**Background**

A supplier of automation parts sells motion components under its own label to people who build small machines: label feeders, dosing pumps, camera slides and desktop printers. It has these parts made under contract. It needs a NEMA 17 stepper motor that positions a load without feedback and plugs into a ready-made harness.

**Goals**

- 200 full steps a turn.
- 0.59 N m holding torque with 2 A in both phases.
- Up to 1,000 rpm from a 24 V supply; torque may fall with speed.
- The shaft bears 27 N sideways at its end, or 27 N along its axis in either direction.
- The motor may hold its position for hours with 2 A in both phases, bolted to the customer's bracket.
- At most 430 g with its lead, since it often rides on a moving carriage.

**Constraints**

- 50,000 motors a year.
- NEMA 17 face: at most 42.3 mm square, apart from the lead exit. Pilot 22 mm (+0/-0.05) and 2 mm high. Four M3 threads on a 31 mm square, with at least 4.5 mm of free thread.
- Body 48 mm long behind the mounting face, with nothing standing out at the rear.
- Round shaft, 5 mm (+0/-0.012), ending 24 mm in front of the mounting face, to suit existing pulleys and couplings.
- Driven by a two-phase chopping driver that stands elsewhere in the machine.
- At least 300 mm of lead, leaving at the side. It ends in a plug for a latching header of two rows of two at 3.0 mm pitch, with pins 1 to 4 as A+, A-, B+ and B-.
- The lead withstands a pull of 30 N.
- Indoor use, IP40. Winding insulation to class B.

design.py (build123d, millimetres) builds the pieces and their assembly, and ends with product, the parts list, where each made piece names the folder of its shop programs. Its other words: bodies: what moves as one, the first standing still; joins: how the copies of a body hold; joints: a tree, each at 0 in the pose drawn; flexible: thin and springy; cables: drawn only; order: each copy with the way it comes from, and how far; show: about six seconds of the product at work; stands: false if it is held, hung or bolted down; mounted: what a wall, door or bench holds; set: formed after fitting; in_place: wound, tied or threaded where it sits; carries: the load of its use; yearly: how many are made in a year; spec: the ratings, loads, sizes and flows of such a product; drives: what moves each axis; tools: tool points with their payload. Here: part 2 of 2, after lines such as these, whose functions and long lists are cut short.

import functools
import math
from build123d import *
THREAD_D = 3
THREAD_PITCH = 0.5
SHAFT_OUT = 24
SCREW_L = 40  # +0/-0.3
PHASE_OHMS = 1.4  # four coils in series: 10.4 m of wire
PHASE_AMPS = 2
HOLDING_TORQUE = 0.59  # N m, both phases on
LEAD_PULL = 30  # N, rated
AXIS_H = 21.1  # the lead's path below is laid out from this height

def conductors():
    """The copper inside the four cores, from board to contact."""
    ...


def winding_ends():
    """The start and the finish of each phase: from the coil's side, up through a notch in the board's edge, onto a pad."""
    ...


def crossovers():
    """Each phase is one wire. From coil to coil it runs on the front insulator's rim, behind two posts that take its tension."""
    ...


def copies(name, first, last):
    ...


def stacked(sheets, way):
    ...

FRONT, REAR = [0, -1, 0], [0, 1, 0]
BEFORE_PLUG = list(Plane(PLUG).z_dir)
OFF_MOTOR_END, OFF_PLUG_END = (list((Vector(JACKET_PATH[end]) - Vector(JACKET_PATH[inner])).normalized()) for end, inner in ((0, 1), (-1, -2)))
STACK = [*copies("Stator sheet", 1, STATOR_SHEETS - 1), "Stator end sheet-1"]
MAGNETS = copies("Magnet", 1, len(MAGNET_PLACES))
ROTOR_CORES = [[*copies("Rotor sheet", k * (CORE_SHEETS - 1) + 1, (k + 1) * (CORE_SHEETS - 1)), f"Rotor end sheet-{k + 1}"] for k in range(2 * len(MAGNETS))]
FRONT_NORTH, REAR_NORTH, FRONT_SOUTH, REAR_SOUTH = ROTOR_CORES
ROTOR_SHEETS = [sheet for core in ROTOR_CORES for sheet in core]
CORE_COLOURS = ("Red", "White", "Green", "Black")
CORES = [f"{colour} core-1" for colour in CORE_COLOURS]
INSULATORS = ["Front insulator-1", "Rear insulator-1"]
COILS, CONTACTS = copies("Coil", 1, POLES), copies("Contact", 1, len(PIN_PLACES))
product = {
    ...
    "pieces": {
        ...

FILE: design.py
        # The strip of all four sheets is bought with its insulating coat C5
        "Stator sheet": {"folder": "stator_sheet", "material": "electrical steel M400-50A", "finish": "#38383c paint"},
        "Stator end sheet": {"folder": "stator_end_sheet", "material": "electrical steel M400-50A", "finish": "#38383c paint"},
        "Rotor sheet": {"folder": "rotor_sheet", "material": "electrical steel M400-50A", "finish": "steel"},
        "Rotor end sheet": {"folder": "rotor_end_sheet", "material": "electrical steel M400-50A", "finish": "steel"},
        "Separator": {"folder": "separator", "material": "aluminium 5052-H32", "finish": "aluminium"},
        "Shaft": {"folder": "shaft", "material": "stainless steel 303", "finish": "stainless steel"},
        "Spacer bush": {"folder": "spacer_bush", "material": "PA6-GF30", "finish": "black plastic"},
        "Front insulator": {"folder": "front_insulator", "material": "PA6-GF30", "finish": "white plastic"},
        "Rear insulator": {"folder": "rear_insulator", "material": "PA6-GF30", "finish": "white plastic", "set": True},
        "Joint board": {"folder": "joint_board", "material": "FR4", "finish": "green plastic"},
        "Insulating ring": {"folder": "insulating_ring", "material": "PET", "finish": "#e8e8e0 plastic"},
        "Grommet": {"folder": "grommet", "material": "PA6", "finish": "#8f979c plastic"},
        "Label": {"folder": "label", "material": "PET", "finish": "white plastic"},
        "Coil": {"bought": "enamelled copper wire 0.4 mm class B, motor winding of 30 turns, 2 A 0.35 ohm", "material": "copper", "finish": "copper", "grams": 2.9},
        # The magnets go in unmagnetised; one pulse in the closed motor turns both north toward the front
        "Magnet": {"bought": "NdFeB ring magnet N42SH 24 x 5.5 x 1, axial", "material": "NdFeB", "finish": "nickel", "grams": 3.2},
        "Bearing inner ring": {"bought": "BEARING 625"},
        "Bearing outer ring": {"bought": "BEARING 625"},
        "Wave washer": {"bought": "bearing preload wave spring for a 16 bore, gap type, 2 x 0.25, three waves, 1.5 high", "material": "spring steel",
                        "finish": "blackened steel", "grams": 0.16, "flexible": True},
        "Potting": {"bought": "two-part epoxy potting resin, class B 130 C", "material": "epoxy", "finish": "black plastic", "grams": 0.06},
        "Tie screw": {"bought": f"long pan head screw M3 x {SCREW_L}, length +0/-0.3, cross recess, GB 818, with thread-locking patch", "material": "steel", "finish": "zinc steel", "grams": 2,
                      "threads": [{"male": True, "d": THREAD_D, "pitch": THREAD_PITCH, "from": [0, 0, 0], "to": [0, 0, -SCREW_L]}]},
        # Jacket and cores are one bought cable. A core's piece is its insulation and its solder; its copper stands under "cables"
        "Cable jacket": {"bought": "jacket of PVC cable UL 2517, 4 x 20 AWG with semi-rigid cores of 1.45, 300 V 105 C", "material": "PVC", "finish": "#cfcfd2 plastic", "grams": 5, "flexible": True},
        **{f"{colour} core": {"bought": f"{colour.lower()} core of that cable, insulated wire 20 AWG", "material": "PVC", "finish": f"{colour.lower()} plastic",
                              "grams": 2, "flexible": True} for colour in CORE_COLOURS},
        "Motor sleeve": {"bought": "polyolefin heat-shrink tube 6.4 / 3.2, 30 long", "material": "polyolefin", "finish": "#26262b plastic", "grams": 0.2},
        "Plug sleeve": {"bought": "polyolefin heat-shrink tube 6.4 / 3.2, 27 long", "material": "polyolefin", "finish": "#26262b plastic", "grams": 0.2},
        "Plug housing": {"bought": "Micro-Fit 3.0 plug housing 43025-0400, 2 x 2, latching", "material": "PA6", "finish": "black plastic", "grams": 0.6},
        "Contact": {"bought": "Micro-Fit 3.0 crimp socket contact 43030, 5 A", "material": "phosphor bronze", "finish": "tin", "grams": 0.08},
    },
    "bodies": {
        "stator": ["Front cap-1"],
        "rotor": ["Shaft-1", *ROTOR_SHEETS, *MAGNETS, "Separator-1", *copies("Spacer bush", 1, 2), *copies("Bearing inner ring", 1, 2)],
    },
    "joins": [
        *[[a, b, "press"] for sheets in (STACK, *ROTOR_CORES) for a, b in zip(sheets, sheets[1:])],
        *[[sheet, "Shaft-1", "press"] for sheet in ROTOR_SHEETS],
        *[[name, core[0], "glue"] for name, core in zip(2 * MAGNETS, ROTOR_CORES)],
        *[["Separator-1", core[-1], "glue"] for core in (FRONT_SOUTH, REAR_NORTH)],
        *[[inner, "Shaft-1", "press"] for inner in copies("Bearing inner ring", 1, 2)],
        *[[coil_name, former, "tie"] for coil_name in COILS for former in INSULATORS],
        ["Rear insulator-1", "Joint board-1", "stake"],
        ["Wave washer-1", "Rear cap-1", "clamp"],
        ["Insulating ring-1", "Rear cap-1", "glue"],
        ["Label-1", "Rear cap-1", "glue"],
        # Both sleeves are shrunk on by heat
        ["Motor sleeve-1", "Cable jacket-1", "press"],
        ["Plug sleeve-1", "Cable jacket-1", "press"],
        *[[name, "Plug housing-1", "snap"] for name in CONTACTS],
        *[[name, core, "crimp"] for name, core in zip(CONTACTS, CORES)],
        *[[core, "Joint board-1", "solder"] for core in CORES],
        *[["Potting-1", name, "glue"] for name in ("Grommet-1", *CORES)],
    ],
    "joints": [{"name": "shaft", "type": "hinge", "on": "stator", "moves": "rotor", "at": [0, 0, AXIS_H], "axis": FRONT}],
    "drives": [{"joint": "shaft", "by": ["Coil-1", "Magnet-1"], "rated": HOLDING_TORQUE, "peak": HOLDING_TORQUE, "speed": 6000, "brake": False}],
    "tools": [{"on": "Shaft-1", "at": [0, -SHAFT_OUT, AXIS_H], "payload_kg": 2.7}],
    # Supply: a two-phase chopping driver in the machine's cabinet, on 24 V (12 to 48), set to 2 A a phase; its stop circuit cuts that rail.
    # Phase A, 2 A, 1.4 ohm: driver bridge A - plug pins 1 and 2 - red and white core - board - coils 1, 7, 5 and 3 in series.
    # Phase B, 2 A, 1.4 ohm: driver bridge B - plug pins 3 and 4 - green and black core - board - coils 8, 2, 4 and 6 in series.
    # Contacts bear 5 A, cores 5 A, tracks 2.2 A. The motor has no brake, encoder, sensor or fan.
    "cables": [*conductors(), *winding_ends(), *crossovers()],
    "order": [
        {"group": "pigtail", "steps": [
            {"put": ["Cable jacket-1"]},
            {"put": ["Motor sleeve-1"], "from": OFF_MOTOR_END, "travel": 14},
            {"put": ["Plug sleeve-1"], "from": OFF_PLUG_END, "travel": 12},
            {"put": ["Grommet-1"], "from": [-1, 0, 0], "travel": 5},
            # The cores come in their jacket, and are threaded through sleeves and grommet only
            *[{"put": [core], "in_place": "threaded"} for core in CORES],
            {"put": CONTACTS, "from": BEFORE_PLUG, "travel": 4},
            {"put": ["Plug housing-1"], "from": BEFORE_PLUG, "travel": 15},
            # The hooked ends are soldered from under the board and clipped; one jig holds board and grommet until the resin has set
            {"put": ["Joint board-1"], "from": FRONT, "travel": 5},
            {"put": ["Potting-1"], "in_place": "poured"},
        ]},
        # The stack is pressed tight and painted outside, and its bore is then honed in one pass
        {"group": "stack", "steps": stacked(STACK, REAR)},
        {"group": "stator", "steps": [
            {"put": ["@stack"]},
            {"put": ["Front insulator-1"], "from": FRONT, "travel": 20},
            {"put": ["Rear insulator-1"], "from": REAR, "travel": 20},
            {"put": COILS, "in_place": "wound"},
            # Once the board is staked, the four winding ends are swung from their vees through its notches, and soldered on top
            {"put": ["@pigtail"], "from": REAR, "travel": 10},
        ]},
        {"group": "front north core", "steps": stacked(FRONT_NORTH, FRONT)},
        {"group": "front south core", "steps": stacked(FRONT_SOUTH, REAR)},
        {"group": "rear north core", "steps": stacked(REAR_NORTH, FRONT)},
        {"group": "rear south core", "steps": stacked(REAR_SOUTH, REAR)},
        {"group": "rotor", "steps": [
            {"put": ["Shaft-1"]},
            # Each core sits on two pins of the press's jig, whose stops set its depth and keep the force off the magnets
            {"put": ["@front south core"], "from": FRONT, "travel": 50},
            {"put": ["Separator-1"], "from": REAR, "travel": 30},
            {"put": ["@rear north core"], "from": REAR, "travel": 30},
            {"put": ["Magnet-1"], "from": FRONT, "travel": 45},
            {"put": ["@front north core"], "from": FRONT, "travel": 45},
            {"put": ["Magnet-2"], "from": REAR, "travel": 20},
            {"put": ["@rear south core"], "from": REAR, "travel": 20},
            # The rim of all four cores and its chamfers are now ground, between the shaft's centres
            {"put": ["Spacer bush-1"], "from": FRONT, "travel": 40},
            {"put": ["Spacer bush-2"], "from": REAR, "travel": 15},
            {"put": ["Bearing inner ring-1", "Bearing outer ring-1"], "from": FRONT, "travel": 35},
            {"put": ["Bearing inner ring-2", "Bearing outer ring-2"], "from": REAR, "travel": 10},
        ]},
        {"group": "rear cap", "steps": [
            {"put": ["Rear cap-1"]},
            {"put": ["Insulating ring-1"], "from": FRONT, "travel": 12},
            {"put": ["Wave washer-1"], "from": FRONT, "travel": 12},
        ]},
        # A square nest clocks caps and stack by their flats, and its sliding centre guides the shaft through the pilot's opening
        {"put": ["Front cap-1"]},
        {"put": ["@stator"], "from": REAR, "travel": 15},
        {"put": ["@rotor"], "from": REAR, "travel": 75},
        {"put": ["@rear cap"], "from": REAR, "travel": 15},
        {"put": copies("Tie screw", 1, 4), "from": REAR, "travel": 50},
        {"put": ["Label-1"], "from": [0, 0, 1], "travel": 5},
    ],
    "show": [
        {"move": {"shaft": 90}, "seconds": 1},
        {"move": {"shaft": 180}, "seconds": 1},
        {"move": {"shaft": 900}, "seconds": 2, "steady": True},
        {"move": {"shaft": 0}, "seconds": 2},
    ],
    "carries": [{"on": ["Shaft-1"], "newtons": 27}],
    "stands": False,
    "mounted": ["Front cap-1"],
    "spec": {"grams": 386, "volts": 24, "watts": 2 * PHASE_AMPS ** 2 * PHASE_OHMS, "ip": 40, "mates": [["Front cap-1", "NEMA 17"]],
             "loads": [{"on": "Potting-1", "newtons": LEAD_PULL, "way": [1, 0, 0]}]},
}
